**Hand-over after visit: slope mowing contractor**

The customer keeps road banks, dykes and reservoir slopes. Today people walk these banks with hand machines, and they slip. He wants a remote-controlled tracked slope mower, so that the operator can stand clear on level ground.

**Volume and price.** About 300 a year. It is professional equipment in the middle of its market: cost matters, but a day's standstill costs him more.

**Work**
- Cut at least 700 mm wide, through rough grass and woody stems up to 25 mm.
- Cutting height set from the transmitter, from 25 mm or lower to 130 mm or higher.
- Climb a 30° bank at 2.5 km/h while mowing, and work along banks of 35°.
- Reach 5 km/h on the flat.
- Stand still on a 30° bank with the power off.
- Work two hours before it needs fuel or charge.

**Transport and ground**
- No more than 1,350 mm long, 1,400 mm wide and 700 mm high, for his trailer and for passing under guard rails.
- No more than 350 kg ready to work.
- Mean ground pressure below 15 kPa, as the dykes are soft in spring.

**Safety**
- The cutter stops within 5 s when the operator lets go or the radio link is lost.
- An emergency stop on the machine halts travel and cutter.
- It must pass the thrown-object test for mowers.

**Surroundings and service**
- Rain, dust, wet clippings and stones, with no level ground to rely on.
- The electrical system is 24 V, because his depot's chargers are.
- His own fitters change knives, tracks and other wearing parts with ordinary hand tools.

Processes and suppliers are open.

## Design

## What the bank asks

I aim at 293 kg, but the pieces add up to 311 kg dry and 317 kg with petrol, an estimate until the first machine is weighed. That is 3,110 N of weight.

- **Climb.** With a rolling resistance of 0.1 and a sprocket pitch radius of 105 mm, each side needs 3,110 × (sin 30° + 0.1 cos 30°) × 0.105 / 2 = 96 N m.
- **Holding.** Without rolling resistance it is 82 N m a side.
- **Uneven ground.** One wheel can carry half the machine, 1,555 N. The track's centre is 93 mm outside the side panel, so the panel sees 145 N m. I double that for shocks.

## Petrol for the knives, electricity for the tracks

| Option | At the brief's limits | Result |
|---|---|---|
| All battery | 6 kW mean for 2 h is 12 kWh, or 80 kg of lithium cells at 150 Wh/kg | 500 Ah at 24 V to recharge after every two hours of work, while the machine stands; loses |
| Engine with hydraulic tracks | Pump, valves, hoses and oil cooler | More to leak on a dyke; loses |
| Engine for cutter and generator, electric tracks | 12.5 kW engine, 1.5 kW generator, 24 V batteries | Chosen |

At 3 km/h up 30° the track motors take about 2.2 kW. The generator gives 1.5 kW, and the 24 V, 40 Ah batteries cover the rest, as long as about half of the way is level or downhill.

## The deck carries its own engine

A deck ahead of the tracks would cut their path, but an 800 mm cutter added to the chassis breaks the length limit. The deck therefore hangs between the tracks.

With the engine on the frame, the cutter belt would have to follow about 130 mm of lift over shafts only 228 mm apart. So engine, tank and generator ride on the deck, and the belts never change plane.

Two 1,500 N ball-screw actuators turn the front levers, and tie rods turn the rear ones. The deck weighs about 930 N with petrol. At the top this asks 930 × 0.13 = 121 N m; over an 87 mm push arm that is 1.4 kN, or 700 N an actuator. Acetal blocks in four upright channels take the side loads. Only the rear pair locates fore and aft, so the channels can't fight each other.

## One ratio for 30° and for the road

A 1,000 W motor gives 6.4 N m up to 1,500 rpm. Through a 20:1 worm gearbox at 80% efficiency that is 102 N m at 3 km/h, against 96 needed. Field weakening takes the motor to 3,000 rpm: 150 rpm × 11 links × 60 mm = 5.9 km/h. Without it, full torque at that speed would need motors of twice the power.

An in-line planetary gearmotor wastes less power. With a 100 mm gearbox it would reach some 275 mm inward, into the space the generator rises through. The worm box lets the motor stand upright beside the panel.

This worm doesn't hold a slope. Holding asks 82 / 20 = 4 N m at the motor, and its spring brake gives 8.

The sprocket has its own 6205 bearing in an outboard housing, 43.5 mm from its plane; the gearbox's middle is 158 mm away. At the 140 N m peak the 25 mm shaft sees 46 MPa in torsion, before the keyway's notch.

## Knives that give way

On the crankshaft at 3,600 rpm, an 800 mm cutter would have a tip speed of 151 m/s. A 125:200 belt drive brings it to 2,250 rpm and 94 m/s, and raises 33 N m to 53. The electric clutch carries 80 N m.

Two knives swing on hardened bushes, so a stone pushes them back. Each pulls outward with 0.53 kg × 0.32 m × (236 rad/s)² = 9.4 kN. A spigot on the bush takes this in the carrier, and the screw only clamps.

Without current the clutch brakes. Its 10 N m become 16 at the cutter: 0.2 kg m² × 236 / 16 = 3 s.

A swung knife reaches 405 mm from the spindle and the guards hang at 470. Steel backs them until 45 mm hang free, too short to reach the knives.

At the highest cut these guards end 128 mm above ground, and stones could fly out under them. Longer ones would reach the knives. So a steel apron at each end of the frame, which doesn't rise with the deck, carries a second flap that ends 30 mm above ground at every height. Its free 55 mm hang 125 mm from the knives. With the deck fully up, the bolts of the deck's own guards stand clear above the aprons.

## A stiff frame on unsprung wheels

The wheels are bolted rigidly into 4 mm channel beams. This saves pivots and springs, but the machine will often stand on three wheels. A knee under each end of the bulkhead leads the beam's moment into the rear box.

The front axle has 44 mm of slot: 24 mm back to fit the track, 20 mm forward for wear.

## Made without press tools or castings

At 300 a year, press tools and castings don't pay. Laser, brake, lathe and welding jig do the work.

| Pieces | Material | Process and what it asks |
|---|---|---|
| Side panels, beams, carriers, aprons, deck | S235, 3 and 4 mm | Laser, bent where needed; inside radius one thickness |
| Rear box, hood, covers | DC01, 2 mm | Laser and brake; reliefs at corners |
| Wheels | S235 hubs, DC01 rims | Turned, spun, welded; bearing seats bored afterwards |
| Sprockets | C45, 12 mm | Laser, tapped, hardened |
| Drive shafts, spindle | 42CrMo4 | Turned from heat-treated bar, keyways milled |
| Knives | 42CrMo4, 5 mm | Laser, bent soft, hardened, ground |
| Bearing housings, pulleys | 6061-T6 | Turned, anodised |
| Guide blocks | Acetal | Milled |
| Guards | Rubber, 5 mm | Cut from sheet |

Engine, clutch, gearmotors, actuators, generator, tank, tracks, belts, bearings and switchgear are bought.

## Leads that follow the deck

Batteries, drivers and control board sit in the rear box. The two motors peak at 134 A together, behind a 150 A fuse. Leads leave through four M40 glands, and those to the deck hang in loops long enough for the lowest cut. The stop button opens the contactor's coil and the relay supply, so drives and lift stop, the brakes close and the ignition is earthed.

## Assembly and service

The welded frame takes electrics, gearmotors, wheels, lift and the aprons' flaps. The deck is built apart, complete with engine. The frame and deck are then brought together, and the hanger screws go in from outside through holes in the panels. Tracks, batteries and covers follow.

A half-inch drive swings the belt idler back. Each knife comes off with one screw and its nut.

## Check against the brief

| Target | Verdict |
|---|---|
| Width of cut 700 mm | Met: 800 |
| Height 25 to 130 mm | Met: 20 to 148 between end switches |
| Stems of 25 mm | To be tested |
| 30° at 2.5 km/h | Torque not shown: 102 against 96 N m at 3 km/h, going straight, rests on a guessed rolling resistance. Drag and gearbox efficiency are to be measured; if they use up the 6%, stronger motors are needed. Grip and steering to be tested |
| Along 35° | Tipping is no risk: the track's edge is 623 mm out and the top 607 mm high. Grip and engine lubrication to be tested, and the engine maker asked for his tilt limit |
| 5 km/h | Met: 5.9 |
| Stand on 30° | Brakes met, 8 against 4 N m; grip to be tested |
| Two hours | To be tested; 5.6 kg of petrol at about 2.1 kg/h gives 2.7 h |
| 1,350 × 1,400 × 700 mm | Met: 1,273 × 1,264 × 607 |
| 350 kg | 317 estimated; to be weighed |
| 15 kPa | Met on even ground: 3,110 N / (2 × 0.826 × 0.15 m²) = 12.6 |
| Cutter stops in 5 s | 4 s calculated: 3 s for the brake, after 1 s to which the receiver's failsafe must be set. The hand transmitter isn't in the parts list yet: it has to come as a set with the receiver and have a lever that the operator must hold; to be tested together |
| Emergency stop | Provided for, one button for travel and cutter; to be tested |
| Thrown objects | To be tested; the aprons' flaps stay 30 mm above ground at every height. The weakest places are the two front corners: under the steel, 55 to 85 mm stand open between the apron's flap and the front of the track, and with the deck up stones can fly out there. Before release each corner needs a rubber flap from the side panel's end back past the front of the track; the model doesn't have these yet. The front apron's notch for the tailpipe is weak too, as its steel only just meets the raised deck's flaps there; it needs a steel shutter that follows the pipe up. The aprons press tall grass down before the cut, so how well it rises to the knives is to be tested too |
| Rain and dust | To be tested; the fans move outside air through the rear box, so the board is covered; it must be coated too, which the parts list doesn't ask yet |
| 24 V | Met for charging and drives; the starter takes 12 V from one of the two batteries, so their balance is to be tested, and a balancer added if they drift apart |
| Hand-tool service | Provided for; to be tried by his fitters |
| Mid-market price | Not costed; prices of the bought parts and times for the made ones are needed first |

These weak spots stay open. The climbing torque has only 6% in hand. Unsprung wheels load the frame hard: stress and fatigue in the welds of beam, carrier and panel must be worked out for the doubled 290 N m. The aprons' steel stays 85 mm above ground even at the highest cut, so a taller stump stops the machine. Driven head-on from level ground, the front apron clears the foot of a 30° bank by only 6 mm and digs into one of 35°, which has to be entered at a slant. Unless the buyer, still to be asked, can steer round stumps and enter banks so, both aprons must be hinged to give way. The cut ends 223 mm inside the tracks' outer edges, so the mower can't trim along a wall; whether he needs that is a question for him too.

design.py (build123d, millimetres) builds the pieces and their assembly, and ends with product, the parts list, where each made piece names the folder of its shop programs. Its other words: bodies: what moves as one, the first standing still; joins: how the copies of a body hold; joints: a tree, each at 0 in the pose drawn; stops: copies that meet at the end of a range; loops: pins that close a linkage; couples: gears, screws, belts and cables; springs: their two ends; cables: drawn only; order: each copy with the way it comes from, and how far; show: about six seconds of the product at work; yearly: how many are made in a year; spec: the ratings, loads, sizes and flows of such a product; drives: what moves each axis; tools: tool points with their payload. Part 1 of 5:

FILE: design.py
"""Radio-controlled tracked slope mower. X is to its right, Y forward, Z up; the rear wall faces -Y."""
import math
from functools import cache

from build123d import *


SIDES = (1, -1)  # right, left
UP, DOWN, FORWARD, BACK = (0, 0, 1), (0, 0, -1), (0, 1, 0), (0, -1, 0)
ABOVE, BELOW = (Align.CENTER, Align.CENTER, Align.MIN), (Align.CENTER, Align.CENTER, Align.MAX)
CLEAR = {3: 3.4, 4: 4.5, 5: 5.5, 6: 6.6, 8: 9, 10: 11, 12: 13.5, 20: 21}  # clearance holes
PITCH = {3: 0.5, 4: 0.7, 5: 0.8, 6: 1, 8: 1.25, 10: 1.5, 12: 1.75, 16: 2, 20: 2.5}
CLINCH, SMALL_CLINCH = 8.7, 5.4  # holes for M6 and M4 clinch nuts
FINGER, KEY_HOLE = 25, 22  # least gap between parts that close on each other (ISO 13854); a hole that lets a driver through
SHEET, PLATE, THICK = 2, 4, 6  # covers, frame, levers; the inside radius of a bend is one thickness
EDGE = 0.3  # cut edges that a hand meets are broken by so much: the flat blank is brushed on both sides
SEAT_HOLE, RELIEF_EDGE = 21, 5  # holes up to this size hold a fastener, and edges up to this length lie in a bend's relief: both are drawn square


def sin(degrees):
    return math.sin(math.radians(degrees))


def cos(degrees):
    return math.cos(math.radians(degrees))


def tan(degrees):
    return math.tan(math.radians(degrees))


def polar(radius, degrees, centre=(0, 0)):
    return centre[0] + radius * cos(degrees), centre[1] + radius * sin(degrees)


def bearing_of(a, b):
    """The direction from a to b, in degrees."""
    return math.degrees(math.atan2(b[1] - a[1], b[0] - a[0]))


def circle_of(diameter, count, first=0):
    return [polar(diameter / 2, first + 360 * k / count) for k in range(count)]


def corners_of(width, height):
    return [(a * width / 2, b * height / 2) for a, b in ((1, 1), (-1, 1), (-1, -1), (1, -1))]


# ---- Body
BODY = 455  # half width over the side panels
INNER = BODY - PLATE
ROOF, KINK, NOSE_FALL, FRONT = 550, 441, 19, 900  # the panels' top edge is level to KINK, then falls to the front wall
REAR, FLOOR, BULKHEAD = -170, 330, 26  # rear box: wall, underside of the floor, partition
KNEE, KNEE_NOSE, KNEE_SNIPE = (120, 100), 12, 6  # along the floor and down the panel; its blunt ends; room for the floor's seam
PANEL_HEEL, PANEL_FOOT = 292, 122
FAN_AT, FAN_PITCH, FAN_OPENING, FAN_BOSS, FAN_SPOKE = (-95, 420), 82.5, 86, 30, 5
PANEL_HOLE, PANEL_VENTS, PANEL_VENT = (240, 504), ((108, 413), (148, 421)), 44
LID_AT, LID_RISE, LID_LENGTH, LID_RIM = (-173, 541), 13, 208, 29
LID_HALF, LID_FLAT, LID_CROWN = BODY + 0.5 + SHEET, 186, 35  # the knobs draw the rims in against the panels
LID_FALL = (INNER - LID_FLAT) * LID_CROWN / (LID_HALF - LID_FLAT)  # from the flat middle to the side panels
LID_SEAL, SEAL_GAP = (15, 6), 4  # foam, which the bulkhead squeezes by a third
KNOB_ALONG, KNOB_DOWN = (21, 162), 16
STOP_AT, BEACON_AT, SWITCH_AT, METER_AT = (-156, 104), (0, 107), (130, 106), (-85, 48)  # on the lid
AERIAL_AT = (75, 172)
SOCKET_AT, SOCKET_PITCH = (-71, 392), 30
HOOD_REAR, HOOD_HEM, ENGINE_BAY = 300, 275, (215, 545)
COVER_HALF, COVER_TOP, COVER_FLAT, COVER_RIM = 370, 604, 222, 30
COVER_FALL, COVER_FOOT, COVER_POST, COVER_SCREWS = 45, 32, (300, 335), (-300, 0, 300)
COVER_NOTCH = (175, 36)  # half width and depth: a finger's room round the raised engine
NOSE_START, NOSE_LENGTH, NOSE_RIM, NOSE_LIP = 762, 171, 46, 81
NOSE_HALF, NOSE_SCREWS = BODY + 2 * SHEET, [(x, v) for x in (-390, 390) for v in (25, 118)]  # screws
LAMP_AT, LAMP_PITCH, AIR_SLOT = (300, 303), 70, (80, 10)
BUMPER_D, BUMPER_WALL, BUMPER_Z, BUMPER_REAR, BUMPER_END, BUMPER_BEND = 33.7, 3.2, 308, -270, -79, 68
BUMPER_BOLTS = (-144, -95)
BUMPER_INSERT = (27, 80, 6)  # diameter and length in the tube
FLOOR_STUDS = [(x, -107) for x in (-134, 30, 60, 148, 162, 182, 210)] + [(45, -33)]  # M5, under the box, for clips and accessories

# ---- Running gear
TRACK_X, TRACK_WIDTH, TRACK_LINKS, TRACK_PITCH, CORD = 548, 150, 39, 60, 8  # the pitch holds at the steel cords, CORD under the band's inside
BAND, LUG, LUG_ROW, HORN, HORN_ROW, BAR, SEAM = 11, 13, 41, 28, 17.5, 8, (2, 1.5)
TREAD = BAND + LUG  # the wheels roll at this height
END_WHEEL, MID_WHEEL = 152, 134
AXLES = [(-8, TREAD + END_WHEEL / 2), (274, TREAD + MID_WHEEL / 2), (521, TREAD + MID_WHEEL / 2), (818.2, TREAD + END_WHEEL / 2)]  # a new track is taut so
WHEEL_HALF, RIM_IN, RIM_SHEET, RIM_CORNER, HUB_D, HUB_SEAT, HUB_BORE = 52, 26, 3, 9, 60, 56, 40
AXLE_D, AXLE_LENGTH, SPACER_D, SPACER_WALL = 20, 150, 26.9, 3.2
BEAM_HALF, BEAM_TOP, BEAM_DEPTH, BEAM_ENDS, BEAM_FOLD = 62, 170, 115, (-46, 865), (72, 675)
BEAM_IN, BEAM_OUT = TRACK_X - BEAM_HALF, TRACK_X + BEAM_HALF
COLLAR = BEAM_HALF - PLATE - WHEEL_HALF - 0.1
TENSION = (-24, 20)  # the front axle's travel in its slot: back to fit the track, forward for 39 of wear
SLOT_ENDS = [AXLES[3][0] + travel for travel in TENSION]
STRIP, STRIP_Y, STRIP_Z = (10, 8, 212), (-34, 612), (68, 146)
STITCH, STITCHES, STITCH_PITCH = (18, 5), 4, 64  # welds along both edges of a strip: length and leg
LUG_Y, STUD_D, STUD_LENGTH, STUD_THREAD, AXLE_HEAD = 742, 10, 140, 108, (62, 36)
STUD_X = BEAM_OUT + THICK + STUD_D / 2
CARRIER = [(30, 126), (30, 320), (85, 367), (150, 367), (770, 181), (770, 126)]

# ---- Track drive
DRIVE = (115, 293)
SPROCKET_TEETH, SPROCKET_ROOT, SPROCKET_TIP, SPROCKET_T, SPROCKET_TURN = 11, 89, 106, 12, -7
SPROCKET_BORE, SPROCKET_BOLTS, SPROCKET_BOLT_TURN, WINDOWS, WINDOW_TURN = 42, 70, 22, 5, -93
WRAP = TRACK_PITCH * SPROCKET_TEETH / (2 * math.pi) - CORD  # the band's inside, round the sprocket
FLANGE_D, FLANGE_T = 90, 7
GEARBOX_PLATE, GEARBOX_PLATE_T, SPIGOT_PLAY = 136, 8, 0.04  # its one bore takes the spigots of gearbox and housing
GEARBOX_HALF, GEARBOX_SPIGOT, GEARBOX_BOLTS, WORM_CENTRES, WORM_RATIO, MOTOR_SEAT = 53, 80, 95, 63, 20, 95  # size 63 worm box
GEARBOX_X = INNER - GEARBOX_PLATE_T - GEARBOX_HALF
MOTOR_SIDE, MOTOR_BOLTS, MOTOR_SHAFT, MOTOR_LENGTH, MOTOR_BORE, BRAKE = 110, 130, 19, 120, 62, (103, 43)
SHAFT_D, SHAFT_COLLAR, SHAFT_THREAD = 25, 30, 16
HOUSING_FLANGE, HOUSING_FOOT, HOUSING_D, HOUSING_LENGTH, HOUSING_SEAT, HOUSING_SPIGOT = 112, 10, 66, 59, 42, 8.5
BEARINGS = {"6204": (20, 47, 14), "6205": (25, 52, 15)}  # sealed both sides
PRESS, JOURNAL = 0.02, SHAFT_D + 0.01  # seats N7, journals k5
SHAFT_RING = (33.7, 25.7, 7)
HUB_START = BODY + HOUSING_SEAT + BEARINGS["6205"][2] + SHAFT_RING[2]
HUB_FACE = TRACK_X + SPROCKET_T / 2 + FLANGE_T
SHAFT_START, SHAFT_END, PIN_X = GEARBOX_X - GEARBOX_HALF - 2, HUB_FACE + 31, HUB_FACE + 22
SHAFT_KEYS = ((GEARBOX_X, 50), (HUB_START + 22, 32))  # middle and length; DIN 6885 A 8 x 7

# ---- Deck
CUT, CUT_HEIGHT = 800, 60
DECK_TOP, DECK_T, DECK_HALF, DECK_SKIRT = 130, 3, 411, 48
SPINDLE = (0, 443)
DECK_REACH = 470  # from the spindle to the face that carries a guard
DECK_LIP = 85  # steel backs both guards down to here: the 45 that hang free can't span the 65 to a swinging knife
GUARD_TOP, GUARD_FOOT, GUARD_HALF, GUARD_T, FLAPS, FLAP_PITCH, SLIT = 182, 40, 410, 5, 8, 107, 4
FRONT_GUARD_TOP = 121
GUARD_STRIP, GUARD_BOLTS = (820, 31), [190 * k for k in range(-2, 3)]
GUARD_BOLT_DOWN = GUARD_STRIP[1] / 2
APRON_REACH, APRON_DEPTH, APRON_TOP, APRON_LEDGE, APRON_NOTCH, APRON_FOOT = 497, 33, 180, 124, 129, 30  # from the spindle to its near face; its depth; heights over the ground, the last one its flap's
APRON_OUT, APRON_FLAP = APRON_REACH + APRON_DEPTH, DECK_LIP + GUARD_STRIP[1]  # the face that carries the flap, and the flap's top
RIB, RIB_WALL, RIB_Y = 30, 2, (330, 538)
CRANK, ENGINE_Z, ENGINE_FEET, STAND_HALF, STAND_Y = (0, 215), 240, (224, 120), 135, (110, 150, 315)
STAND_HOLE, STAND_REAR, STAND_NOTCH = 150, 30, (235, 300.5, 212)  # the rear wall ends at this x; the left wall's notch: its back, the idler arm's stop, its top
GENERATOR, GENERATOR_Z, GENERATOR_D, GENERATOR_H, GENERATOR_EARS = (150, 60), 180, 88, 55, 104
GENERATOR_TURN = bearing_of(GENERATOR, CRANK) - 90  # the ears lie across the belt
TERMINALS, TERMINAL_TOP = [(30, 4), (24, 20)], GENERATOR_H + 14  # of the generator
CUTTER_BELT_Z, GENERATOR_BELT_Z = 185, 159
BELTS = {"SPB": (14, 13, 3.5, 17.5, 190), "SPZ": (8.5, 8, 2, 11, 80)}  # ISO 4183: datum width, height, datum under the top, groove's depth, largest pulley with a narrow groove
BELT_FLANK, NARROW_FLANK = 19, 17
CLUTCH_PULLEY, CUTTER_PULLEY, IDLER_D, CHARGE_PULLEY, GENERATOR_PULLEY = 125, 200, 112, 100, 50  # datum diameters
CRANK_D, CRANK_KEY, PULLEY_FOOT, PULLEY_TOP, GENERATOR_SHAFT = 25.4, 6.35, 150, 198, 14  # 1 inch crankshaft
CRANK_END, CRANK_SHOULDER, CRANK_THREAD, CRANK_BOLT, CRANK_WASHER = 160, 236, (11.11, 1.27), 38.1, (11.5, 38, 5)  # its end is tapped 7/16-20 UNF
CLUTCH_D, CLUTCH_H, CLUTCH_LUG, CHARGE_FOOT, CHARGE_RECESS = 140, 64, (86, 14), 148, (46, 11)  # a belt slips through under the recessed bolt
CLUTCH_Z = CRANK_SHOULDER - CLUTCH_H
SPINDLE_FOOT, SPINDLE_FLANGE, SPINDLE_BOLTS, SPINDLE_PILOT, SPINDLE_BEARINGS = 86, 80, 56, 30, (101, 149)
CASE_D, CASE_FLANGE, CASE_FLANGE_T, CASE_BOLTS, CASE_Z = 66, 110, 8, 90, (99, 166)
BLADE_BAR, BLADE_T, KNIFE_PIVOT = (570, 110, 70), 8, 250
KNIFE_WIDTH, KNIFE_T, KNIFE_CRANK, KNIFE_BUSH, KNIFE_BEVEL = 70, 5, 25, 28, 25
KNIFE_FLANGE, KNIFE_SPIGOT, KNIFE_SINK, KNIFE_SCREW = (42, 6), 20, 21.4, 12  # the bush's spigot takes the knife's pull, and the screw only clamps
KNIFE_Z = SPINDLE_FOOT - BLADE_T - 0.5  # top of the knife's root
CUP = (88.9, 2, 24)
IDLER_PIVOT, IDLER_AT, IDLER_TAIL, IDLER_HUB, IDLER_SWING, IDLER_SQUARE = (-205, 240), (-153, 348), (-290, 195), 26, 14, 13
IDLER_ARM_Z, IDLER_ARM_T, IDLER_PIN, IDLER_SEAT, IDLER_BUSH, IDLER_FLANGE, IDLER_SHOULDER, IDLER_PLAY = 162, 10, 12, 18, 20, 3, 25, 0.4
IDLER_BOSS, IDLER_END, IDLER_TAKE_UP, IDLER_STOP = 19, 14, 10, (30, 10)  # the arm's radii at pivot and wheel; the degrees that it follows a worn belt; its stop's length and height
SPRING_POST, IDLER_POST_D, SPRING_D, SPRING_WIRE = (-290, 0), 30, 28, 4
POST_HEIGHT, POST_SEAT = IDLER_ARM_Z - IDLER_FLANGE - IDLER_PLAY / 2 - DECK_TOP, IDLER_SHOULDER - IDLER_BUSH - IDLER_PLAY
TANK, TANK_AT, TANK_OUTLET, TANK_PAD = (137, 375, 176), (-281, 425), (0, 84), (96, 36, 2)
TANK_FEET, TANK_STANCE = 42, 85  # height and width of its feet: the idler swings under the tank
TANK_STRAP_Y, TANK_STRAP_T, STRAP = 465, 3, (40, 26)
SERVO_AT, SERVO_Z, SERVO_EARS, HORN_LENGTH = (-90, 585), 227, 52, 24
THROTTLE = (-117, 264, 56)  # the governor lever's pivot on the engine
TIE_LUG, RAIL_LUGS, SERVO_LEAD_X = (20, 14, 3), (300, 550, 800), 260  # for cable ties
OUTLET, OUTLET_FLANGE = (150, 312, 70), (56, 48, 5)  # the silencer's outlet on the engine; its flange's bolt pitch, width and thickness
PIPE, PIPE_LEAD, PIPE_BEND, PIPE_FALL, PIPE_Z, PIPE_END = (32, 1.5), 50, 64, 45, 188, FRONT + 25  # tailpipe
STAY, STAY_Y, STAY_PITCH = (90, 34, 3), 850, 62

# ---- Lift, all of it
RAIL, RAIL_WALL, RAIL_Z = 30, 3, 335
RAIL_ENDS = (240, FRONT - SHEET - 3 - RAIL)  # the rails butt against the front tube, which runs from panel to panel
PIVOTS, LEVER_ARM, LEVER_DIP, LEVER_TIE, LEVER_PUSH, LEVER_TUBE, LEVER_SWING = (395, 685), 138, 20, 53, 100, (44, 44), 30
LEVER_EYE = polar(LEVER_ARM, 180 + LEVER_DIP)
LEVER_POSE = -7  # degrees from upright; the cut is 60 high
LEVER_X, LEVER_HUB, LEVER_HUB_D, LEVER_SPIGOT, PIVOT_D, PIVOT_BUSH = 395.5, 25, 32, 28, 16, 18
CROSS_TUBE = (26.9, 2.3)
HANGER, HANGER_EYE, HANGER_BUSH, HANGER_SQUEEZE = 100, 22, 9, 0.6
HANGER_X = DECK_HALF - 0.25 - HANGER_BUSH / 2
HANGER_BACK = 112  # the deck's pins lie this far behind the pivots
CLEVIS, TIE_ROD, TIE_D, TIE_THREAD = 48, 222, 12, (8, 27, 3)  # DIN 71752 G8 x 32 from its pin to its end; the thread: size, length and relief
ACTUATOR_SHUT, ACTUATOR_STROKE, ACTUATOR_EYE, ACTUATOR_PIN = 205, 100, 19.4, 12
POST_D, GUSSET = 24, (170, 30, 40)  # along the panel, along its free edge, and out from the panel
ACTUATOR_X = LEVER_X - 10
ACTUATOR_FOOT = (PIVOTS[1] - LEVER_PUSH * sin(LEVER_SWING) - ACTUATOR_SHUT, RAIL_Z + LEVER_PUSH * cos(LEVER_SWING))
GUIDE_Y, GUIDE, GUIDE_WALL, GUIDE_BLOCK, GUIDE_SCREWS = (345, 745), (40, 25), 3, (33.2, 36, 29), 18
FRONT_BLOCK, GUIDE_SHIM = 26, 3  # only the rear blocks locate fore and aft; a shim is left out or doubled to suit the frame's width
GUIDE_TOP = RAIL_Z - RAIL / 2


def lever_point(pivot, point, angle=LEVER_POSE):
    """Where a point (forward, up) of a lever lies, as (y, z); a positive angle lifts the deck."""
    return pivot + point[0] * cos(angle) + point[1] * sin(angle), RAIL_Z - point[0] * sin(angle) + point[1] * cos(angle)


def hanger_foot(angle):
    y, z = lever_point(0, LEVER_EYE, angle)
    return z - math.sqrt(HANGER ** 2 - (y + HANGER_BACK) ** 2)


HANGER_Z = hanger_foot(LEVER_POSE)
DROP, RISE = hanger_foot(-LEVER_SWING) - HANGER_Z, hanger_foot(LEVER_SWING) - HANGER_Z
GUIDE_Z = GUIDE_TOP - GUIDE_BLOCK[1] / 2 - RISE
CATCH_Z = GUIDE_Z - GUIDE_BLOCK[1] / 2 + DROP - 4  # the 8 mm shoulder screw that catches a falling deck
GUIDE_FOOT = 135

# ---- Rear box, all of it
BOX_Z = FLOOR + SHEET
BATTERY, BATTERY_POST, BATTERY_STOP, BATTERY_PAD = (197, 165, 170), (70, 55, 10), (20, 3, 360), (370, 36, 2)
BATTERY_Y, BATTERY_FOOT = BULKHEAD - 0.5 - BATTERY[1] / 2, BATTERY[0] + 0.5 + SHEET + STRAP[1] / 2 + 2
DRIVER, DRIVER_AT, DRIVER_PITCH = (150, 45, 90), (310, 485), (126, 66)
BOARD, BOARD_AT, BOARD_HOLES, BOARD_POST = (150, 100), (335, -60), (140, 90), 10
BOARD_COVER, COVER_PILLAR, GROMMET = (164, 114, 1.5), 30, (6.2, 9, 11.6)  # a grommet's bore, hole and rim
RECEIVER_AT, REGULATOR_AT, CONTACTOR_AT, SOLENOID_AT, FUSE_AT, FUSE_BOX_AT = (335, -142), (-370, -120), (-370, -35), (-275, -125), (-275, -35), (-236, -122)
UNIT_PITCH = {"receiver": 76, "regulator": 96, "contactor": 76, "solenoid": 60, "fuse": 84, "fuse box": 56}
ISOLATOR_AT = (229, 398)
GLAND, GLANDS = 40, [(417, 440), (-417, 440), (295, 392), (-235, 368)]  # M40 x 1.5
BOARD_T = 1.6
PLUGS = {"supply": (-56, 41), "switch": (-40, 41), "right lift": (-14, 41), "left lift": (2, 41), "right lamp": (26, 41), "left lamp": (42, 41), "ignition": (58, 41),
         "contactor": (-69, 18), "solenoid": (-69, 4), "stop": (-69, -14), "right fan": (69, 16), "left fan": (69, 4), "beacon": (69, -8), "display": (69, -20),
         "receiver": (-50, -44), "servo": (-32, -44), "right driver": (-10, -44), "left driver": (12, -44), "clutch": (33, -44)}  # headers on the control board; each job has its own series or pin count


def nose_z(y):
    """Height of the hood's slope."""
    return ROOF - (y - KINK) * tan(NOSE_FALL)


def lid_z(y):
    """Height of the lid's flat middle."""
    return LID_AT[1] + (y - LID_AT[0]) * tan(LID_RISE)


LID = Location((0, *LID_AT), (LID_RISE, 0, 0))
NOSE = Location((0, NOSE_START, nose_z(NOSE_START)), (-NOSE_FALL, 0, 0))
KNOBS = [tuple((LID * Pos(0, along, -LID_CROWN - KNOB_DOWN)).position)[1:] for along in KNOB_ALONG]
EYES = [lever_point(y, LEVER_EYE) for y in PIVOTS]
COVER_KNEE = HOOD_REAR + COVER_FLAT
COVER_RUN = (COVER_TOP - nose_z(COVER_KNEE) - SHEET / cos(NOSE_FALL)) / (tan(COVER_FALL) - tan(NOSE_FALL))
FOOT_ALONG = (COVER_KNEE + COVER_RUN - KINK) / cos(NOSE_FALL) - SHEET * tan(NOSE_FALL) + 0.6 * COVER_FOOT  # down the hood's slope
HOOD_SLOPE = Location((0, KINK, ROOF), (-NOSE_FALL, 0, 0))
NOSE_ALONG = (NOSE_START - KINK) / cos(NOSE_FALL)


# ---- Features that many pieces share
def outline(points, radii=None):
    """A polygon; a point with a third number is rounded by that radius."""
    with BuildSketch(mode=Mode.PRIVATE) as face:
        flat = [p[:2] for p in points]
        area = sum(a[0] * b[1] - a[1] * b[0] for a, b in zip(flat, flat[1:] + flat[:1]))
        Polygon(*(flat if area > 0 else flat[::-1]), align=None)
        for p in points:
            if len(p) > 2 or radii:
                fillet(face.vertices().sort_by_distance((*p[:2], 0))[0], p[2] if len(p) > 2 else radii)
    return face.sketch


def slot(length, width):
    with BuildSketch(mode=Mode.PRIVATE) as face:
        SlotOverall(length, width)
    return face.sketch


def setback(t, angle, r=None):
    return ((r or t) + (t if angle > 0 else 0)) * tan(abs(angle) / 2)


def fold(face, a, b, t, angle, depth=0, short=(0, 0), r=None, past_b=3):
    """Bends the sheet under face along the sharp line from a to b, whose left is outside; a positive angle folds it away from face.
    The bend stops short of a and b by short. depth adds a plain leg. Gives the leg's plane: X along the line from a, Y down the leg."""
    start, end = face.from_local_coords(a), face.from_local_coords(b)
    edge, length, back = Plane(start, x_dir=end - start, z_dir=face.z_dir), (end - start).length, setback(t, angle, r)
    add(edge * Pos(-3 * back, 0, 0) * Box(length + (3 + past_b) * back, back, t, align=(Align.MIN, Align.MAX, Align.MAX), mode=Mode.PRIVATE), mode=Mode.SUBTRACT)
    x0, x1 = short[0], length - short[1]
    root = Face(Wire.make_polygon([edge.from_local_coords(p) for p in ((x0, -back, 0), (x1, -back, 0), (x1, -back, -t), (x0, -back, -t))]))
    centre = edge.from_local_coords((0, -back, -t - (r or t) if angle > 0 else r or t))
    add(Solid.revolve(root, abs(angle), Axis(centre, edge.x_dir * (-1 if angle > 0 else 1))))
    leg = Plane(start, x_dir=edge.x_dir, z_dir=edge.z_dir * cos(angle) + edge.y_dir * sin(angle))
    if depth:
        extrude(leg * outline([(x0, back), (x1, back), (x1, depth), (x0, depth)]), amount=-t)
    return leg


def pierce(face, points, d, depth):
    """Round holes, from face inward."""
    add([face * Pos(*p, 0) * Cylinder(d / 2, depth, align=BELOW, mode=Mode.PRIVATE) for p in points], mode=Mode.SUBTRACT)


def break_edges(sheet, t, size, relief_y=math.inf):
    """Chamfers the outline and the openings of a cut sheet, t thick, on both sides, save the relief at relief_y. Size 0 leaves it as it comes off the laser."""
    if size:
        cut = [face for face in sheet.faces() if face.area < t * face.outer_wire().length / 2 and any(abs(edge.length - t) < 1e-4 for edge in face.edges())]
        skin = {edge for face in sheet.faces() if face not in cut for edge in face.edges()}
        rims = [edge for face in cut for edge in face.edges() if edge in skin and abs(edge.center().Y - relief_y) > size]
        chamfer([edge for edge in rims if (edge.radius > SEAT_HOLE / 2 if edge.is_closed else edge.length > RELIEF_EDGE)], size)


def turned(profile, mode=Mode.ADD):
    """Revolves (radius, z) points about Z."""
    revolve(Plane.XZ * outline(profile), Axis.Z, mode=mode)


def rod(d, z0, z1, at=(0, 0), mode=Mode.ADD, on=Plane.XY):
    add(on * Pos(*at, min(z0, z1)) * Cylinder(d / 2, abs(z1 - z0), align=ABOVE, mode=Mode.PRIVATE), mode=mode)


def block(x, y, z, corner=0, mode=Mode.ADD):
    """A box between the limits x, y and z, its upright edges rounded."""
    extrude(Plane.XY.offset(z[0]) * outline([(x[0], y[0]), (x[1], y[0]), (x[1], y[1]), (x[0], y[1])], corner), amount=z[1] - z[0], mode=mode)


def loop_of(wheels):
    """The runs of a belt round wheels (x, y, radius), clockwise. Each run is (start, end, outward angle)."""
    runs = []
    for (x0, y0, r0), (x1, y1, r1) in zip(wheels, wheels[1:] + wheels[:1]):
        out = bearing_of((x0, y0), (x1, y1)) + math.degrees(math.acos((r0 - r1) / math.dist((x0, y0), (x1, y1))))
        runs.append((polar(r0, out, (x0, y0)), polar(r1, out, (x1, y1)), out))
    return runs


def loop_wire(wheels, grow=0):
    wheels = [(x, y, r + grow) for x, y, r in wheels]
    runs, edges = loop_of(wheels), []
    for (start, end, out), (after, _, next_out), (x, y, r) in zip(runs, runs[1:] + runs[:1], wheels[1:] + wheels[:1]):
        middle = out - (out - next_out) % 360 / 2
        edges += [Edge.make_line(start, end), Edge.make_three_point_arc(end, polar(r, middle, (x, y)), after)]
    return Wire(edges)


def web(a, ra, b, rb):
    """The outline that spans two circles."""
    face = Face(loop_wire([(*a, ra), (*b, rb)]))
    return face if face.normal_at().Z > 0 else -face


# ---- Frame: one MIG weldment, powder-coated
def make_side_panel(edge_break=EDGE):
    shoulder = lid_z(REAR) - LID_CROWN / cos(LID_RISE) - 6
    front, rear = (SPINDLE[1] + s * APRON_OUT for s in SIDES)
    cheek = APRON_DEPTH + 10  # closes the aprons' ends, and leaves the axle nuts free
    with BuildPart() as panel:
        with BuildSketch():
            add(outline([(REAR, PANEL_HEEL, 4), (rear, PANEL_HEEL, 15), (rear, DECK_LIP, 4), (rear + cheek, DECK_LIP, 10), (rear + cheek, 140, 10), (5, 140, 10), (23, PANEL_FOOT, 10), (785, PANEL_FOOT, 10), (803, 140, 10),
                         (front - cheek, 140, 10), (front - cheek, DECK_LIP, 10), (front, DECK_LIP, 4), (front, APRON_TOP, 20),
                         (FRONT + 3, HOOD_HEM - 5, 20), (FRONT + 3, nose_z(FRONT + 3), 3), (KINK, ROOF, 40), (REAR + (ROOF - shoulder) / tan(LID_RISE), ROOF, 40), (REAR, shoulder)]))
            with Locations(FAN_AT):
                Circle(FAN_OPENING / 2, mode=Mode.SUBTRACT)
                Circle(FAN_BOSS / 2)
                Rectangle(FAN_OPENING + 2, FAN_SPOKE)
                Rectangle(FAN_SPOKE, FAN_OPENING + 2)
                with GridLocations(FAN_PITCH, FAN_PITCH, 2, 2):
                    Circle(CLEAR[4] / 2, mode=Mode.SUBTRACT)
            with Locations(*PANEL_VENTS):
                Circle(PANEL_VENT / 2, mode=Mode.SUBTRACT)
            with Locations(DRIVE):  # clears the shaft housing's spigot and screws
                Circle(GEARBOX_SPIGOT / 2 + 1, mode=Mode.SUBTRACT)
                for turn in (45, -45):
                    SlotCenterToCenter(GEARBOX_BOLTS, CLEAR[10], rotation=turn, mode=Mode.SUBTRACT)
        extrude(amount=PLATE)
        top = Plane.XY.offset(PLATE)
        pierce(top, [PANEL_HOLE], 22, PLATE)
        pierce(top, KNOBS, CLINCH, PLATE)
        pierce(top, [(y, BUMPER_Z) for y in BUMPER_BOLTS], CLEAR[10], PLATE)
        pierce(top, EYES, KEY_HOLE, PLATE)  # the deck is hung through these
        pierce(top, [(y, RAIL_Z) for y in PIVOTS], PIVOT_D + 0.3, PLATE)
        pierce(top, [ACTUATOR_FOOT], 12.3, PLATE)
        break_edges(panel, PLATE, edge_break)
    return panel.part


def crowned(y, foot, gap=2):
    """Outline of a wall across the rear box, a gap under the lid."""
    top = lid_z(y) - SHEET - gap - foot
    side = top - LID_FALL / cos(LID_RISE)
    return outline([(-INNER, 0), (INNER, 0), (INNER, side), (LID_FLAT, top), (-LID_FLAT, top), (-INNER, side)])


def unit_holes(at, unit):
    return [(at[0] + s * UNIT_PITCH[unit] / 2, at[1]) for s in SIDES]


FLOOR_M5 = [*unit_holes(RECEIVER_AT, "receiver"), *unit_holes(REGULATOR_AT, "regulator"), *unit_holes(CONTACTOR_AT, "contactor"),
            *[(at[0], at[1] + s * UNIT_PITCH[unit] / 2) for at, unit in ((SOLENOID_AT, "solenoid"), (FUSE_AT, "fuse"), (FUSE_BOX_AT, "fuse box")) for s in SIDES]]
BOARD_POSTS = [(BOARD_AT[0] + x, BOARD_AT[1] + y) for x, y in corners_of(*BOARD_HOLES)]


def make_rear_wall():
    with BuildPart() as wall:
        extrude(Plane.XZ * crowned(REAR, FLOOR), amount=-SHEET)
        fold(Plane.XZ, (INNER, 0), (-INNER, 0), SHEET, 90, BULKHEAD + SHEET - REAR)
        x, z = SOCKET_AT[0], SOCKET_AT[1] - FLOOR
        pierce(Plane.XZ, [(x, z)], 20.5, SHEET)
        pierce(Plane.XZ, [(x + s * SOCKET_PITCH / 2, z) for s in SIDES], CLEAR[3], SHEET)
        floor = Plane((0, -REAR, SHEET))
        pierce(floor, [(s * BATTERY_FOOT, BATTERY_Y) for s in SIDES], CLEAR[8], SHEET)
        pierce(floor, FLOOR_M5, CLEAR[5], SHEET)
        pierce(floor, BOARD_POSTS, CLEAR[3], SHEET)
        pierce(floor, FLOOR_STUDS, 5, SHEET)
        pierce(floor, [(s * (INNER - 16), REAR + 22) for s in SIDES], 8, SHEET)  # drains
    return wall.part


def make_bulkhead():
    with BuildPart() as wall:
        extrude(crowned(BULKHEAD, BOX_Z, SEAL_GAP), amount=-SHEET)
        face = Plane((0, -BOX_Z, 0))
        pierce(face, GLANDS, GLAND + 0.2, SHEET)
        pierce(face, [ISOLATOR_AT], 22.3, SHEET)
        pierce(face, [(s * DRIVER_AT[0] + x, DRIVER_AT[1] + z) for s in SIDES for x, z in corners_of(*DRIVER_PITCH)], CLEAR[5], SHEET)
    return wall.part


def make_frame_knee():
    """Stands under the bulkhead, and ties it to the beam carrier's rear flange, so that uneven ground doesn't flex the side panel between them."""
    reach, depth = KNEE
    with BuildPart() as knee:
        extrude(outline([(KNEE_SNIPE, 0), (reach, 0), (reach, KNEE_NOSE, 4), (KNEE_NOSE, depth, 4), (0, depth), (0, KNEE_SNIPE)]), amount=PLATE)
    return knee.part


def make_hood(edge_break=EDGE):
    flat, run = KINK - HOOD_REAR, (FRONT - KINK) / cos(NOSE_FALL)
    with BuildPart() as hood:
        block((-INNER, INNER), (-flat, 0), (-SHEET, 0))
        fold(Plane.XY, (INNER, -flat), (-INNER, -flat), SHEET, 90, 22)
        slope = fold(Plane.XY, (-INNER, 0), (INNER, 0), SHEET, NOSE_FALL, run).shift_origin((0, 0, 0))
        front = fold(slope, (-INNER, run), (INNER, run), SHEET, 90 - NOSE_FALL, nose_z(FRONT) - HOOD_HEM)
        block((-ENGINE_BAY[0], ENGINE_BAY[0]), (-flat - 5, 10), (-30, 1), mode=Mode.SUBTRACT)
        bay = (ENGINE_BAY[1] - KINK) / cos(NOSE_FALL)
        extrude(slope * outline([(-ENGINE_BAY[0], 5), (ENGINE_BAY[0], 5), (ENGINE_BAY[0], bay, 30), (-ENGINE_BAY[0], bay, 30)]), amount=-SHEET, mode=Mode.SUBTRACT)
        with BuildSketch(slope):
            with Locations((0, NOSE_ALONG + 70)):
                RectangleRounded(700, 96, 15)  # hand hole to the lamps
        extrude(amount=-SHEET, mode=Mode.SUBTRACT)
        pierce(slope, [(x, FOOT_ALONG) for x in COVER_SCREWS] + [(x, NOSE_ALONG + v) for x, v in NOSE_SCREWS], CLINCH, SHEET)
        pierce(Plane.XY, [(s * COVER_POST[0], COVER_POST[1] - KINK) for s in SIDES], 10.2, SHEET)
        down = nose_z(FRONT) - LAMP_AT[1]
        pierce(front, [(INNER + s * LAMP_AT[0] + k * LAMP_PITCH / 2, down) for s in SIDES for k in SIDES], CLEAR[6], SHEET)
        pierce(front, [(INNER + s * LAMP_AT[0], down) for s in SIDES], 12.5, SHEET)
        with BuildSketch(front):
            with Locations((INNER - AIR_SLOT[0] / 2 - 8, down + 2)), GridLocations(AIR_SLOT[0] + 15, AIR_SLOT[1] + 8, 3, 2):
                SlotOverall(*AIR_SLOT)  # the engine's cooling air leaves here
            with Locations((INNER + OUTLET[0], nose_z(FRONT) - PIPE_Z - RISE)):
                Circle(PIPE[0] / 2 + FINGER)  # clears the raised tailpipe
        extrude(amount=-SHEET, mode=Mode.SUBTRACT)
        break_edges(hood, SHEET, edge_break)
    return hood.part


def make_cover_post():
    height = COVER_TOP - SHEET - ROOF
    with BuildPart() as post:
        turned([(0, -SHEET), (5, -SHEET), (5, 0), (8, 0), (8, height - 0.5), (7.5, height), (3, height), (3, height - 16), (2.5, height - 16), (2.5, height - 20), (0, height - 21.5)])
    return post.part


def square_tube(side, wall, length):
    with BuildSketch(mode=Mode.PRIVATE) as section:
        RectangleRounded(side, side, 2 * wall)
        RectangleRounded(side - 2 * wall, side - 2 * wall, wall, mode=Mode.SUBTRACT)
    extrude(section.sketch, amount=length)


def make_side_rail():
    with BuildPart() as rail:
        square_tube(RAIL, RAIL_WALL, RAIL_ENDS[1] - RAIL_ENDS[0])
        pierce(Plane.YZ.offset(RAIL / 2), [(0, y - RAIL_ENDS[0]) for y in PIVOTS], PIVOT_D + 0.2, RAIL)
    return rail.part


def make_front_tube():
    with BuildPart() as tube:
        square_tube(RAIL, RAIL_WALL, 2 * INNER)
        pierce(Plane.XZ.offset(RAIL / 2), [(0, INNER)], 6, RAIL_WALL)  # vent and drain
    return tube.part


def make_guide_channel():
    w, h, t = *GUIDE, GUIDE_WALL
    with BuildPart() as channel:
        extrude(outline([(-w / 2, 0), (w / 2, 0), (w / 2, h), (w / 2 - t, h), (w / 2 - t, t), (t - w / 2, t), (t - w / 2, h), (-w / 2, h)]), amount=GUIDE_TOP - GUIDE_FOOT)
        pierce(Plane.YZ.offset(w / 2), [(14, CATCH_Z - GUIDE_FOOT)], 8.2, w)
    return channel.part


def make_battery_stop():
    side, wall, length = BATTERY_STOP
    with BuildPart() as angle:
        extrude(outline([(0, 0), (side, 0), (side, wall), (wall, wall), (wall, side), (0, side)]), amount=length)
    return angle.part


def make_gearbox_plate():
    with BuildPart() as plate:
        with BuildSketch():
            RectangleRounded(GEARBOX_PLATE, GEARBOX_PLATE, 15)
            Circle(GEARBOX_SPIGOT / 2, mode=Mode.SUBTRACT)  # H7
            with Locations(*circle_of(GEARBOX_BOLTS, 4, 45)):
                Circle(CLEAR[8] / 2, mode=Mode.SUBTRACT)
        extrude(amount=GEARBOX_PLATE_T)
    return plate.part


def make_actuator_post():
    length, r = INNER - LEVER_X, POST_D / 2
    with BuildPart() as post:
        turned([(0, -PLATE), (5.5, -PLATE), (6, 0.5 - PLATE), (6, 0), (r, 0), (r, length - 0.5), (r - 0.5, length), (5, length), (5, length - 20), (4.25, length - 20), (4.25, length - 25), (0, length - 27.5)])
    return post.part


def make_post_gusset():
    """Spreads the actuator's push on its post along the side panel."""
    root, tip, reach = GUSSET
    with BuildPart() as gusset:
        extrude(outline([(-root / 2, 0), (root / 2, 0), (root / 2, 6), (tip / 2, reach, 10), (-tip / 2, reach, 10), (-root / 2, 6)]), amount=PLATE)
    return gusset.part


def make_tie_lug():
    length, height, t = TIE_LUG
    with BuildPart() as lug:
        with BuildSketch():
            add(outline([(-length / 2, 0), (length / 2, 0), (length / 2, height, 4), (-length / 2, height, 4)]))
            with Locations((0, height / 2)):
                SlotOverall(10, 5, mode=Mode.SUBTRACT)
        extrude(amount=t)
    return lug.part


def make_right_carrier():
    """Joins the beam to the side panel; its three flanges close a box against the panel."""
    depth, inset = BEAM_IN - BODY, 2 * PLATE + 4
    with BuildPart() as carrier:
        extrude(Plane.YZ * outline(CARRIER), amount=-PLATE)
        fold(Plane.YZ, CARRIER[0], CARRIER[1], PLATE, 90, depth, (inset, 0))
        fold(Plane.YZ, CARRIER[3], CARRIER[4], PLATE, 90, depth, (0, 0))
        fold(Plane.YZ, CARRIER[5], CARRIER[0], PLATE, 90, depth, (0, inset))
        pierce(Plane.YZ, [DRIVE], HOUSING_FLANGE + 4, PLATE)
        pierce(Plane.YZ, EYES[:1], KEY_HOLE, PLATE)
    return carrier.part


def make_left_carrier():
    with BuildPart() as carrier:
        add(make_right_carrier())
        mirror(about=Plane.YZ, mode=Mode.REPLACE)
    return carrier.part


def make_track_beam(edge_break=EDGE):
    (rear, front), (start, end), back = BEAM_ENDS, BEAM_FOLD, setback(PLATE, 90)
    with BuildPart() as beam:
        block((-BEAM_HALF, 0), BEAM_FOLD, (-PLATE, 0))
        leg = fold(Plane.XY, (-BEAM_HALF, start), (-BEAM_HALF, end), PLATE, 90).shift_origin((-BEAM_HALF, 0, 0))
        with BuildSketch(leg):
            add(outline([(rear, back + 1, 28), (start, back + 1), (start, back), (end, back), (end, back + 1), (front, back + 1, 52), (front, BEAM_DEPTH, 52), (rear, BEAM_DEPTH, 28)]))
            with Locations(*[(y, BEAM_TOP - z) for y, z in AXLES[:3]]):
                Circle(AXLE_D / 2 + 0.2, mode=Mode.SUBTRACT)
            with Locations((sum(SLOT_ENDS) / 2, BEAM_TOP - AXLES[3][1])):
                SlotCenterToCenter(SLOT_ENDS[1] - SLOT_ENDS[0], AXLE_D + 0.4, mode=Mode.SUBTRACT)
        extrude(amount=-PLATE)
        mirror(about=Plane.YZ)
        break_edges(beam, PLATE, edge_break)
    return beam.part


def make_beam_strip():
    with BuildPart() as strip:
        Box(*STRIP, align=ABOVE)
    return strip.part


def make_stitch_weld():
    """A fillet bead along X, in the corner between +Y and +Z."""
    length, leg = STITCH
    with BuildPart() as bead:
        revolve(outline([(-length / 2, 0), (length / 2, 0), (length / 2, leg, leg - 1), (-length / 2, leg, leg - 1)]), Axis.X, 90)
    return bead.part


def make_tension_lug():
    reach = STUD_X - BEAM_OUT
    with BuildPart() as lug:
        with BuildSketch():
            add(outline([(-reach, -16), (11, -16, 3), (11, 16, 3), (-reach, 16)]))
            SlotCenterPoint((10, 0), (0, 0), CLEAR[10], mode=Mode.SUBTRACT)  # open, so that the stud drops in with its axle
        extrude(amount=THICK)
    return lug.part


def make_rear_apron(edge_break=EDGE):
    """Stays at its height when the deck rises, and carries a flap near the ground. X points away from the cutter, Y up."""
    t, deep, ledge, height = DECK_T, APRON_DEPTH, APRON_LEDGE - DECK_LIP, APRON_TOP - DECK_LIP
    with BuildPart() as apron:
        extrude(outline([(0, height), (0, ledge - t, 2 * t), (deep - t, ledge - t, t), (deep - t, 0), (deep, 0), (deep, ledge, 2 * t), (t, ledge, t), (t, height)]), amount=2 * INNER)
        if edge_break:
            chamfer(apron.edges().filter_by(Axis.Z).group_by(Axis.Y)[0] + apron.edges().filter_by(Axis.Z).group_by(Axis.Y)[-1], edge_break)
        pierce(Plane.YZ.offset(deep), [(GUARD_BOLT_DOWN, INNER + x) for x in GUARD_BOLTS], CLEAR[8], t)
    return apron.part


def make_front_apron(edge_break=EDGE):
    """Notched, so that the tailpipe blows through it at the lowest cut."""
    low, high, middle, half = APRON_NOTCH - DECK_LIP, APRON_TOP - DECK_LIP + 1, INNER + OUTLET[0], PIPE[0]
    with BuildPart() as apron:
        add(make_rear_apron(edge_break))
        extrude(Plane.YZ.offset(DECK_T) * outline([(low, middle - half, 10), (high, middle - half), (high, middle + half), (low, middle + half, 10)]), amount=-DECK_T, mode=Mode.SUBTRACT)
    return apron.part


# ---- Covers and bumper
def make_lid(edge_break=EDGE):
    fall = math.degrees(math.atan2(LID_CROWN, LID_HALF - LID_FLAT))
    wide, lean = math.hypot(LID_CROWN, LID_HALF - LID_FLAT), LID_CROWN * tan(LID_RISE)
    rear, wing_rear = 90 - LID_RISE, math.degrees(math.acos(cos(fall) * sin(LID_RISE)))
    rim, gap, relief = LID_RIM / cos(LID_RISE), 0.3, 3 * SHEET
    with BuildPart() as lid:
        block((0, LID_FLAT), (0, LID_LENGTH), (-SHEET, 0))
        leg, back = fold(Plane.XY, (LID_FLAT, 0), (0, 0), SHEET, rear, short=(1.5, 0)), setback(SHEET, rear)
        extrude(leg * outline([(1.5, back), (LID_FLAT, back), (LID_FLAT, rim), (gap + rim * tan(fall / 2), rim), (1.5, 3 * back)]), amount=-SHEET)
        wing = fold(Plane.XY, (LID_FLAT, LID_LENGTH), (LID_FLAT, 0), SHEET, fall, short=(0, relief))
        tip, back = (LID_LENGTH + lean, wide), setback(SHEET, fall)
        extrude(wing * outline([(0, back), (LID_LENGTH, back), tip, (0, wide)]), amount=-SHEET)
        span = math.dist(tip, (LID_LENGTH, back))
        leg, back = fold(wing, tip, (LID_LENGTH, back), SHEET, wing_rear, short=(relief, 1.5), past_b=0), setback(SHEET, wing_rear)
        corner = rim * tan(fall)
        extrude(leg * outline([(relief, back), (span - 1.5, back), (span - 1.5, 3 * back), (span - gap - rim * tan(fall / 2), rim), (SHEET + gap + corner, rim), (SHEET + gap + 1, relief), (relief, relief)]), amount=-SHEET)
        leg, back = fold(wing, (0, wide), tip, SHEET, 90 - fall, short=(0, relief)), setback(SHEET, 90 - fall)
        end = LID_LENGTH + lean
        extrude(leg * outline([(0, back), (end - relief, back), (end - relief, relief), (end + relief * tan(LID_RISE), relief), (end + LID_RIM * tan(LID_RISE), LID_RIM), (0, LID_RIM, 2)]), amount=-SHEET)
        pierce(leg, [(LID_LENGTH - along, KNOB_DOWN) for along in KNOB_ALONG], 7, SHEET)
        mirror(about=Plane.YZ)
        pierce(Plane.XY, [STOP_AT, SWITCH_AT], 22.3, SHEET)
        pierce(Plane.XY, [BEACON_AT, AERIAL_AT], 16.3, SHEET)
        pierce(Plane.XY, [METER_AT], 29.3, SHEET)
        break_edges(lid, SHEET, edge_break)
    return lid.part


def make_lid_seal():
    width, t = LID_SEAL
    under = [(-INNER, -SHEET - LID_FALL), (-LID_FLAT, -SHEET), (LID_FLAT, -SHEET), (INNER, -SHEET - LID_FALL)]
    with BuildPart() as seal:
        extrude(Plane.XZ * outline(under + [(x, z - t) for x, z in under[::-1]]), amount=width)
    return seal.part


def make_top_cover(edge_break=EDGE):
    run, back, relief = COVER_RUN / cos(COVER_FALL), setback(SHEET, 90), 3 * SHEET
    half, (wide, deep), short = COVER_HALF - back, COVER_NOTCH, 2 * SHEET
    with BuildPart() as cover:
        extrude(outline([(0, deep), (wide, deep, 20), (wide, 0), (COVER_HALF, 0), (COVER_HALF, COVER_FLAT), (0, COVER_FLAT)]), amount=-SHEET)
        leg = fold(Plane.XY, (COVER_HALF, 0), (wide, 0), SHEET, 90, short=(relief, 0))
        extrude(leg * outline([(relief, back), (COVER_HALF - wide, back), (COVER_HALF - wide, COVER_RIM, 15), (SHEET + 1, COVER_RIM), (SHEET + 1, relief), (relief, relief)]), amount=-SHEET)
        leg = fold(Plane.XY, (COVER_HALF, COVER_FLAT), (COVER_HALF, 0), SHEET, 90, short=(short, relief))
        extrude(leg * outline([(short, back), (COVER_FLAT - relief, back), (COVER_FLAT - relief, relief), (COVER_FLAT, relief), (COVER_FLAT, COVER_RIM), (-18, COVER_RIM, 2), (short, 8)]), amount=-SHEET)
        slope = fold(Plane.XY, (0, COVER_FLAT), (half, COVER_FLAT), SHEET, COVER_FALL, run)
        foot = fold(slope, (0, run), (half, run), SHEET, NOSE_FALL - COVER_FALL, COVER_FOOT)
        with BuildSketch(slope):
            with Locations((half / 2, run / 2)):
                with GridLocations(0, 28, 1, 4):
                    Rectangle(260, 10)  # lets the engine's hot air out
        extrude(amount=-SHEET, mode=Mode.SUBTRACT)
        mirror(about=Plane.YZ)
        pierce(foot, [(x, 0.6 * COVER_FOOT) for x in COVER_SCREWS], 7.5, SHEET)
        pierce(Plane.XY, [(s * COVER_POST[0], COVER_POST[1] - HOOD_REAR) for s in SIDES], 7.5, SHEET)
        break_edges(cover, SHEET, edge_break, relief_y=COVER_FLAT - short)
    return cover.part


def make_nose_cover(edge_break=EDGE):
    back, relief, lean = setback(SHEET, 90), 3 * SHEET, NOSE_RIM * tan(90 - NOSE_LIP)
    with BuildPart() as nose:
        block((0, NOSE_HALF), (0, NOSE_LENGTH), (-SHEET, 0))
        leg, lip = fold(Plane.XY, (0, NOSE_LENGTH), (NOSE_HALF, NOSE_LENGTH), SHEET, NOSE_LIP, short=(0, relief)), setback(SHEET, NOSE_LIP)
        extrude(leg * outline([(0, lip), (NOSE_HALF - relief, lip), (NOSE_HALF - relief, relief), (NOSE_HALF - SHEET - 0.6, relief), (NOSE_HALF - SHEET - 0.6, NOSE_RIM), (0, NOSE_RIM)]), amount=-SHEET)
        leg = fold(Plane.XY, (NOSE_HALF, NOSE_LENGTH), (NOSE_HALF, 0), SHEET, 90, short=(relief, 0))
        extrude(leg * outline([(relief, back), (NOSE_LENGTH, back), (NOSE_LENGTH - 10, NOSE_RIM, 2), (-lean, NOSE_RIM), (-lean * relief / NOSE_RIM, relief), (relief, relief)]), amount=-SHEET)
        mirror(about=Plane.YZ)
        pierce(Plane.XY, NOSE_SCREWS, 7.5, SHEET)
        break_edges(nose, SHEET, edge_break)
    return nose.part


def make_bumper():
    x, leg = BODY + BUMPER_D / 2, BUMPER_END - BUMPER_REAR
    with BuildPart() as bumper:
        with BuildLine() as path:
            FilletPolyline((x, leg), (x, 0), (-x, 0), (-x, leg), radius=BUMPER_BEND)
        with BuildSketch(Plane((x, leg, 0), z_dir=BACK)):
            Circle(BUMPER_D / 2)
            Circle(BUMPER_D / 2 - BUMPER_WALL, mode=Mode.SUBTRACT)
        sweep(path=path.wire())
        pierce(Plane.YZ.offset(x + BUMPER_D), [(y - BUMPER_REAR, 0) for y in BUMPER_BOLTS], CLEAR[10], 2 * (x + BUMPER_D))
    return bumper.part

def make_bumper_insert():
    """Closes the tube's end, and takes the squeeze of its two bolts."""
    d, length, dome = BUMPER_INSERT
    with BuildPart() as insert:
        turned([(0, dome), (BUMPER_D / 2, dome, dome - 0.5), (BUMPER_D / 2, 0), (d / 2, 0), (d / 2, 1 - length), (d / 2 - 1, -length), (0, -length)])
        pierce(Plane.YZ.offset(d / 2), [(0, y - BUMPER_END) for y in BUMPER_BOLTS], CLEAR[10], d)
    return insert.part


# ---- Running gear
def rim_profile(d):
    r, t, depth = d / 2, RIM_SHEET, WHEEL_HALF - RIM_IN
    return [(HUB_SEAT / 2 + 0.1, 0), (r, 0, RIM_CORNER), (r, depth), (r - t, depth), (r - t, t, RIM_CORNER - t), (HUB_SEAT / 2 + 0.1, t)]


def make_end_rim():
    with BuildPart() as rim:
        turned(rim_profile(END_WHEEL))
    return rim.part


def make_middle_rim():
    with BuildPart() as rim:
        turned(rim_profile(MID_WHEEL))
    return rim.part


def make_wheel_hub(stock=0):
    seat, width = BEARINGS["6204"][1] - PRESS, BEARINGS["6204"][2]  # stock is left for boring after welding
    half = [(HUB_D / 2, RIM_IN), (HUB_SEAT / 2, RIM_IN), (HUB_SEAT / 2, WHEEL_HALF - 0.8), (HUB_SEAT / 2 - 0.8, WHEEL_HALF), (seat / 2 + 0.6, WHEEL_HALF),
            (seat / 2 - stock, WHEEL_HALF - 0.6 - stock), (seat / 2 - stock, WHEEL_HALF - width), (HUB_BORE / 2, WHEEL_HALF - width)]
    with BuildPart() as hub:
        turned(half + [(r, -z) for r, z in half[::-1]])
    return hub.part


def sleeve(d, bore, length, edge=0.3):
    turned([(bore / 2, 0), (d / 2 - edge, 0), (d / 2, edge), (d / 2, length - edge), (d / 2 - edge, length), (bore / 2, length)])


def make_wheel_spacer():
    with BuildPart() as spacer:
        sleeve(SPACER_D, SPACER_D - 2 * SPACER_WALL, 2 * (WHEEL_HALF - BEARINGS["6204"][2]))
    return spacer.part


def make_wheel_collar():
    with BuildPart() as collar:
        sleeve(SPACER_D, SPACER_D - 2 * SPACER_WALL, COLLAR)
    return collar.part


AXLE_SHANK, AXLE_RELIEF = 2 * BEAM_HALF - 2, 4


def axle_shank():
    """The g6 shank that carries the bearings, its relief and its thread."""
    r, neck = AXLE_D / 2, -AXLE_SHANK - AXLE_RELIEF
    return [(r - 0.01, -AXLE_SHANK), (r - 1.7, -AXLE_SHANK), (r - 1.7, neck), (r, neck), (r, 2 - AXLE_LENGTH), (r - 2, -AXLE_LENGTH), (0, -AXLE_LENGTH)]


def make_axle_bolt():
    with BuildPart() as bolt:
        hexagon(FLATS[AXLE_D], 0, HEAD[AXLE_D])
        turned([(0, 0), (AXLE_D / 2 - 0.01, 0), *axle_shank()])
    return bolt.part


def make_front_axle():
    with BuildPart() as axle:
        turned([(0, THICK), (AXLE_D / 2 - 1, THICK), (AXLE_D / 2 - 0.01, THICK - 1), *axle_shank()])
    return axle.part


def make_axle_head():
    with BuildPart() as head:
        with BuildSketch():
            RectangleRounded(*AXLE_HEAD, 10)
            Circle(AXLE_D / 2 + 0.1, mode=Mode.SUBTRACT)
        extrude(amount=THICK)
    return head.part


def make_tension_stud():
    with BuildPart() as stud:
        Cylinder(STUD_D / 2, STUD_LENGTH, align=ABOVE)
        chamfer(stud.edges().filter_by(GeomType.CIRCLE), 1)
    return stud.part


def make_sprocket():
    with BuildPart() as sprocket:
        with BuildSketch():
            Circle(SPROCKET_ROOT)
            with PolarLocations(0, SPROCKET_TEETH, SPROCKET_TURN):
                add(outline([(SPROCKET_ROOT - 5, -15), (SPROCKET_TIP, -9, 3), (SPROCKET_TIP, 9, 3), (SPROCKET_ROOT - 5, 15)]))
            with PolarLocations(0, WINDOWS, WINDOW_TURN):
                add(outline([(47, -13, 6), (68, -29, 7), (77, 0, 50), (68, 29, 7), (47, 13, 6)]), mode=Mode.SUBTRACT)
            Circle(SPROCKET_BORE / 2 + 0.1, mode=Mode.SUBTRACT)
            with Locations(*circle_of(SPROCKET_BOLTS, 4, SPROCKET_BOLT_TURN)):
                Circle(5, mode=Mode.SUBTRACT)  # tapped M10
        extrude(amount=SPROCKET_T / 2, both=True)
    return sprocket.part


TRACK_WHEELS = [(*AXLES[0], END_WHEEL / 2), (*DRIVE, WRAP), (*AXLES[3], END_WHEEL / 2)]


def track_stations(shift):
    """A plane at each link, on the band's inside: X across, Z outward. Link 0 lies in a gap of the sprocket."""
    wheels = [(y, z, r + CORD) for y, z, r in TRACK_WHEELS]
    runs, legs = loop_of(wheels), []
    for k in (1, 2, 0):
        legs += [(math.radians((runs[k - 1][2] - runs[k][2]) % 360) * wheels[k][2], k, True), (math.dist(*runs[k][:2]), k, False)]
    total, step = sum(leg[0] for leg in legs), 360 / SPROCKET_TEETH
    first = math.radians((runs[0][2] - SPROCKET_TURN - step / 2) % step) * wheels[1][2]
    planes = []
    for link in range(TRACK_LINKS):
        s = (first + (link + shift) * TRACK_PITCH) % total
        for length, k, curved in legs:
            if s <= length:
                break
            s -= length
        out = runs[k - 1][2] - math.degrees(s / wheels[k][2]) if curved else runs[k][2]
        point = polar(wheels[k][2], out, wheels[k]) if curved else polar(s, out - 90, runs[k][0])
        planes.append(Plane((0, *polar(-CORD, out, point)), x_dir=(1, 0, 0), z_dir=(0, cos(out), sin(out))))
    return planes


def make_track():
    with BuildPart() as lug:  # a bar across the track with a long and a short stub, scooped in its four corners
        loft([Plane((0, 2, BAND - 4)) * outline(corners_of(60, 46)), Plane((0, 2, TREAD)) * outline(corners_of(52, 33))], ruled=True)
        with Locations(*[(s * 23, y, BAND - 4) for s in SIDES for y in (22, -23)]):
            Cone(11, 17, LUG + 4, align=ABOVE, mode=Mode.SUBTRACT)
    with BuildPart() as core:  # a steel bar in rubber, with its two guide horns
        for s in SIDES:
            loft([Plane((s * HORN_ROW, 0, 1)) * outline(corners_of(15, 30)), Plane((s * HORN_ROW, 0, -HORN)) * outline(corners_of(8, 12))], ruled=True)
        extrude(Plane.YZ * outline([(-11, 1), (-7, -BAR, 4), (7, -BAR, 4), (11, 1)]), amount=HORN_ROW, both=True)
    with BuildPart() as track:
        inside = Face(loop_wire(TRACK_WHEELS))
        extrude(Plane.YZ * (Face(loop_wire(TRACK_WHEELS, BAND)) - inside), amount=TRACK_WIDTH / 2, both=True)
        extrude(Plane.YZ * (Face(loop_wire(TRACK_WHEELS, BAND + 3)) - Face(loop_wire(TRACK_WHEELS, 5))), amount=9, both=True)
        extrude(Plane.YZ * (Face(loop_wire(TRACK_WHEELS, BAND + 3 + SEAM[1])) - Face(loop_wire(TRACK_WHEELS, BAND))), amount=SEAM[0] / 2, both=True)  # the mould's seam
        pocket = Box(SPROCKET_T + 4, 30, 20, mode=Mode.PRIVATE)
        add([at * pocket for at in track_stations(0.5)], mode=Mode.SUBTRACT)
        add([at * core.part for at in track_stations(0)] + [at * Pos(LUG_ROW, 0, 0) * lug.part for at in track_stations(0.25)]
            + [at * Pos(-LUG_ROW, 0, 0) * Rot(0, 0, 180) * lug.part for at in track_stations(0.75)])
        block((-TRACK_WIDTH, TRACK_WIDTH), (-60, 870), (-5, 0), mode=Mode.SUBTRACT)  # the lugs flatten on the ground
    return track.part


def flaps(height, half=GUARD_HALF):
    with BuildSketch(mode=Mode.PRIVATE) as sheet:
        Rectangle(2 * half, height, align=(Align.CENTER, Align.MAX))
        with Locations((0, -43)), GridLocations(FLAP_PITCH, 0, FLAPS - 1, 1):
            Circle(3.5, mode=Mode.SUBTRACT)
            Rectangle(SLIT, height, align=(Align.CENTER, Align.MAX), mode=Mode.SUBTRACT)
        with Locations(*[(x, -GUARD_BOLT_DOWN) for x in GUARD_BOLTS]):
            Circle(CLEAR[8] / 2, mode=Mode.SUBTRACT)
    return sheet.sketch


def make_guard():
    with BuildPart() as guard:
        extrude(flaps(GUARD_TOP - GUARD_FOOT), amount=GUARD_T)
    return guard.part


def make_front_guard():
    with BuildPart() as guard:
        extrude(flaps(FRONT_GUARD_TOP - GUARD_FOOT), amount=GUARD_T)
    return guard.part


def make_apron_flap():
    with BuildPart() as flap:
        extrude(flaps(APRON_FLAP - APRON_FOOT, INNER - 1), amount=GUARD_T)
    return flap.part


def make_guard_strip(edge_break=EDGE):
    with BuildPart() as strip:
        with BuildSketch():
            RectangleRounded(*GUARD_STRIP, 2)
            with Locations(*[(x, 0) for x in GUARD_BOLTS]):
                Circle(CLEAR[8] / 2, mode=Mode.SUBTRACT)
        extrude(amount=DECK_T)
        break_edges(strip, DECK_T, edge_break)
    return strip.part


# ---- Track drive
def keyway(width, floor, middle, length):
    """Round-ended slot on the +X side of a shaft along Z."""
    extrude(Plane((floor, 0, middle), x_dir=UP, z_dir=(1, 0, 0)) * slot(length, width), amount=15, mode=Mode.SUBTRACT)


def hub_keyway(width, reach, z0, z1):
    block((0, reach), (-width / 2, width / 2), (z0, z1), mode=Mode.SUBTRACT)


def threaded_end(shoulder, end):
    """Relief and M16 x 1.5 thread on a shaft's end."""
    r = SHAFT_THREAD / 2
    return [(r - 1.2, shoulder), (r - 1.2, shoulder + 3), (r, shoulder + 3), (r, end - 1.2), (r - 1.2, end), (0, end)]


SLIP = SHAFT_D / 2 - 0.02  # radius where a hub slides on
KEY_FLOOR, KEY_ROOF = SHAFT_D / 2 - 4, SHAFT_D / 2 + 3.3


def drive_shaft_profile():
    collar, seat, ring, end = (x - SHAFT_START for x in (GEARBOX_X + GEARBOX_HALF + 3, BODY + HOUSING_SEAT, HUB_START - SHAFT_RING[2], HUB_FACE - 1))
    return [(0, 0), (SLIP - 1, 0), (SLIP, 1), (SLIP, collar), (SHAFT_COLLAR / 2, collar), (SHAFT_COLLAR / 2, seat), (JOURNAL / 2, seat), (JOURNAL / 2, ring), (SLIP, ring + 1),
            (SLIP, end - 1), (SLIP - 1, end), *threaded_end(end, SHAFT_END - SHAFT_START)]


def make_drive_shaft():
    with BuildPart() as shaft:
        turned(drive_shaft_profile())
        turned([(0, 0), (5, 0), (5, 24), (4.25, 24), (4.25, 30), (0, 31.5)], Mode.SUBTRACT)  # tapped M10
        for middle, length in SHAFT_KEYS:
            keyway(8, KEY_FLOOR, middle - SHAFT_START, length)
        pierce(Plane.YZ.offset(SHAFT_D), [(0, PIN_X - SHAFT_START)], 4, 2 * SHAFT_D)
    return shaft.part
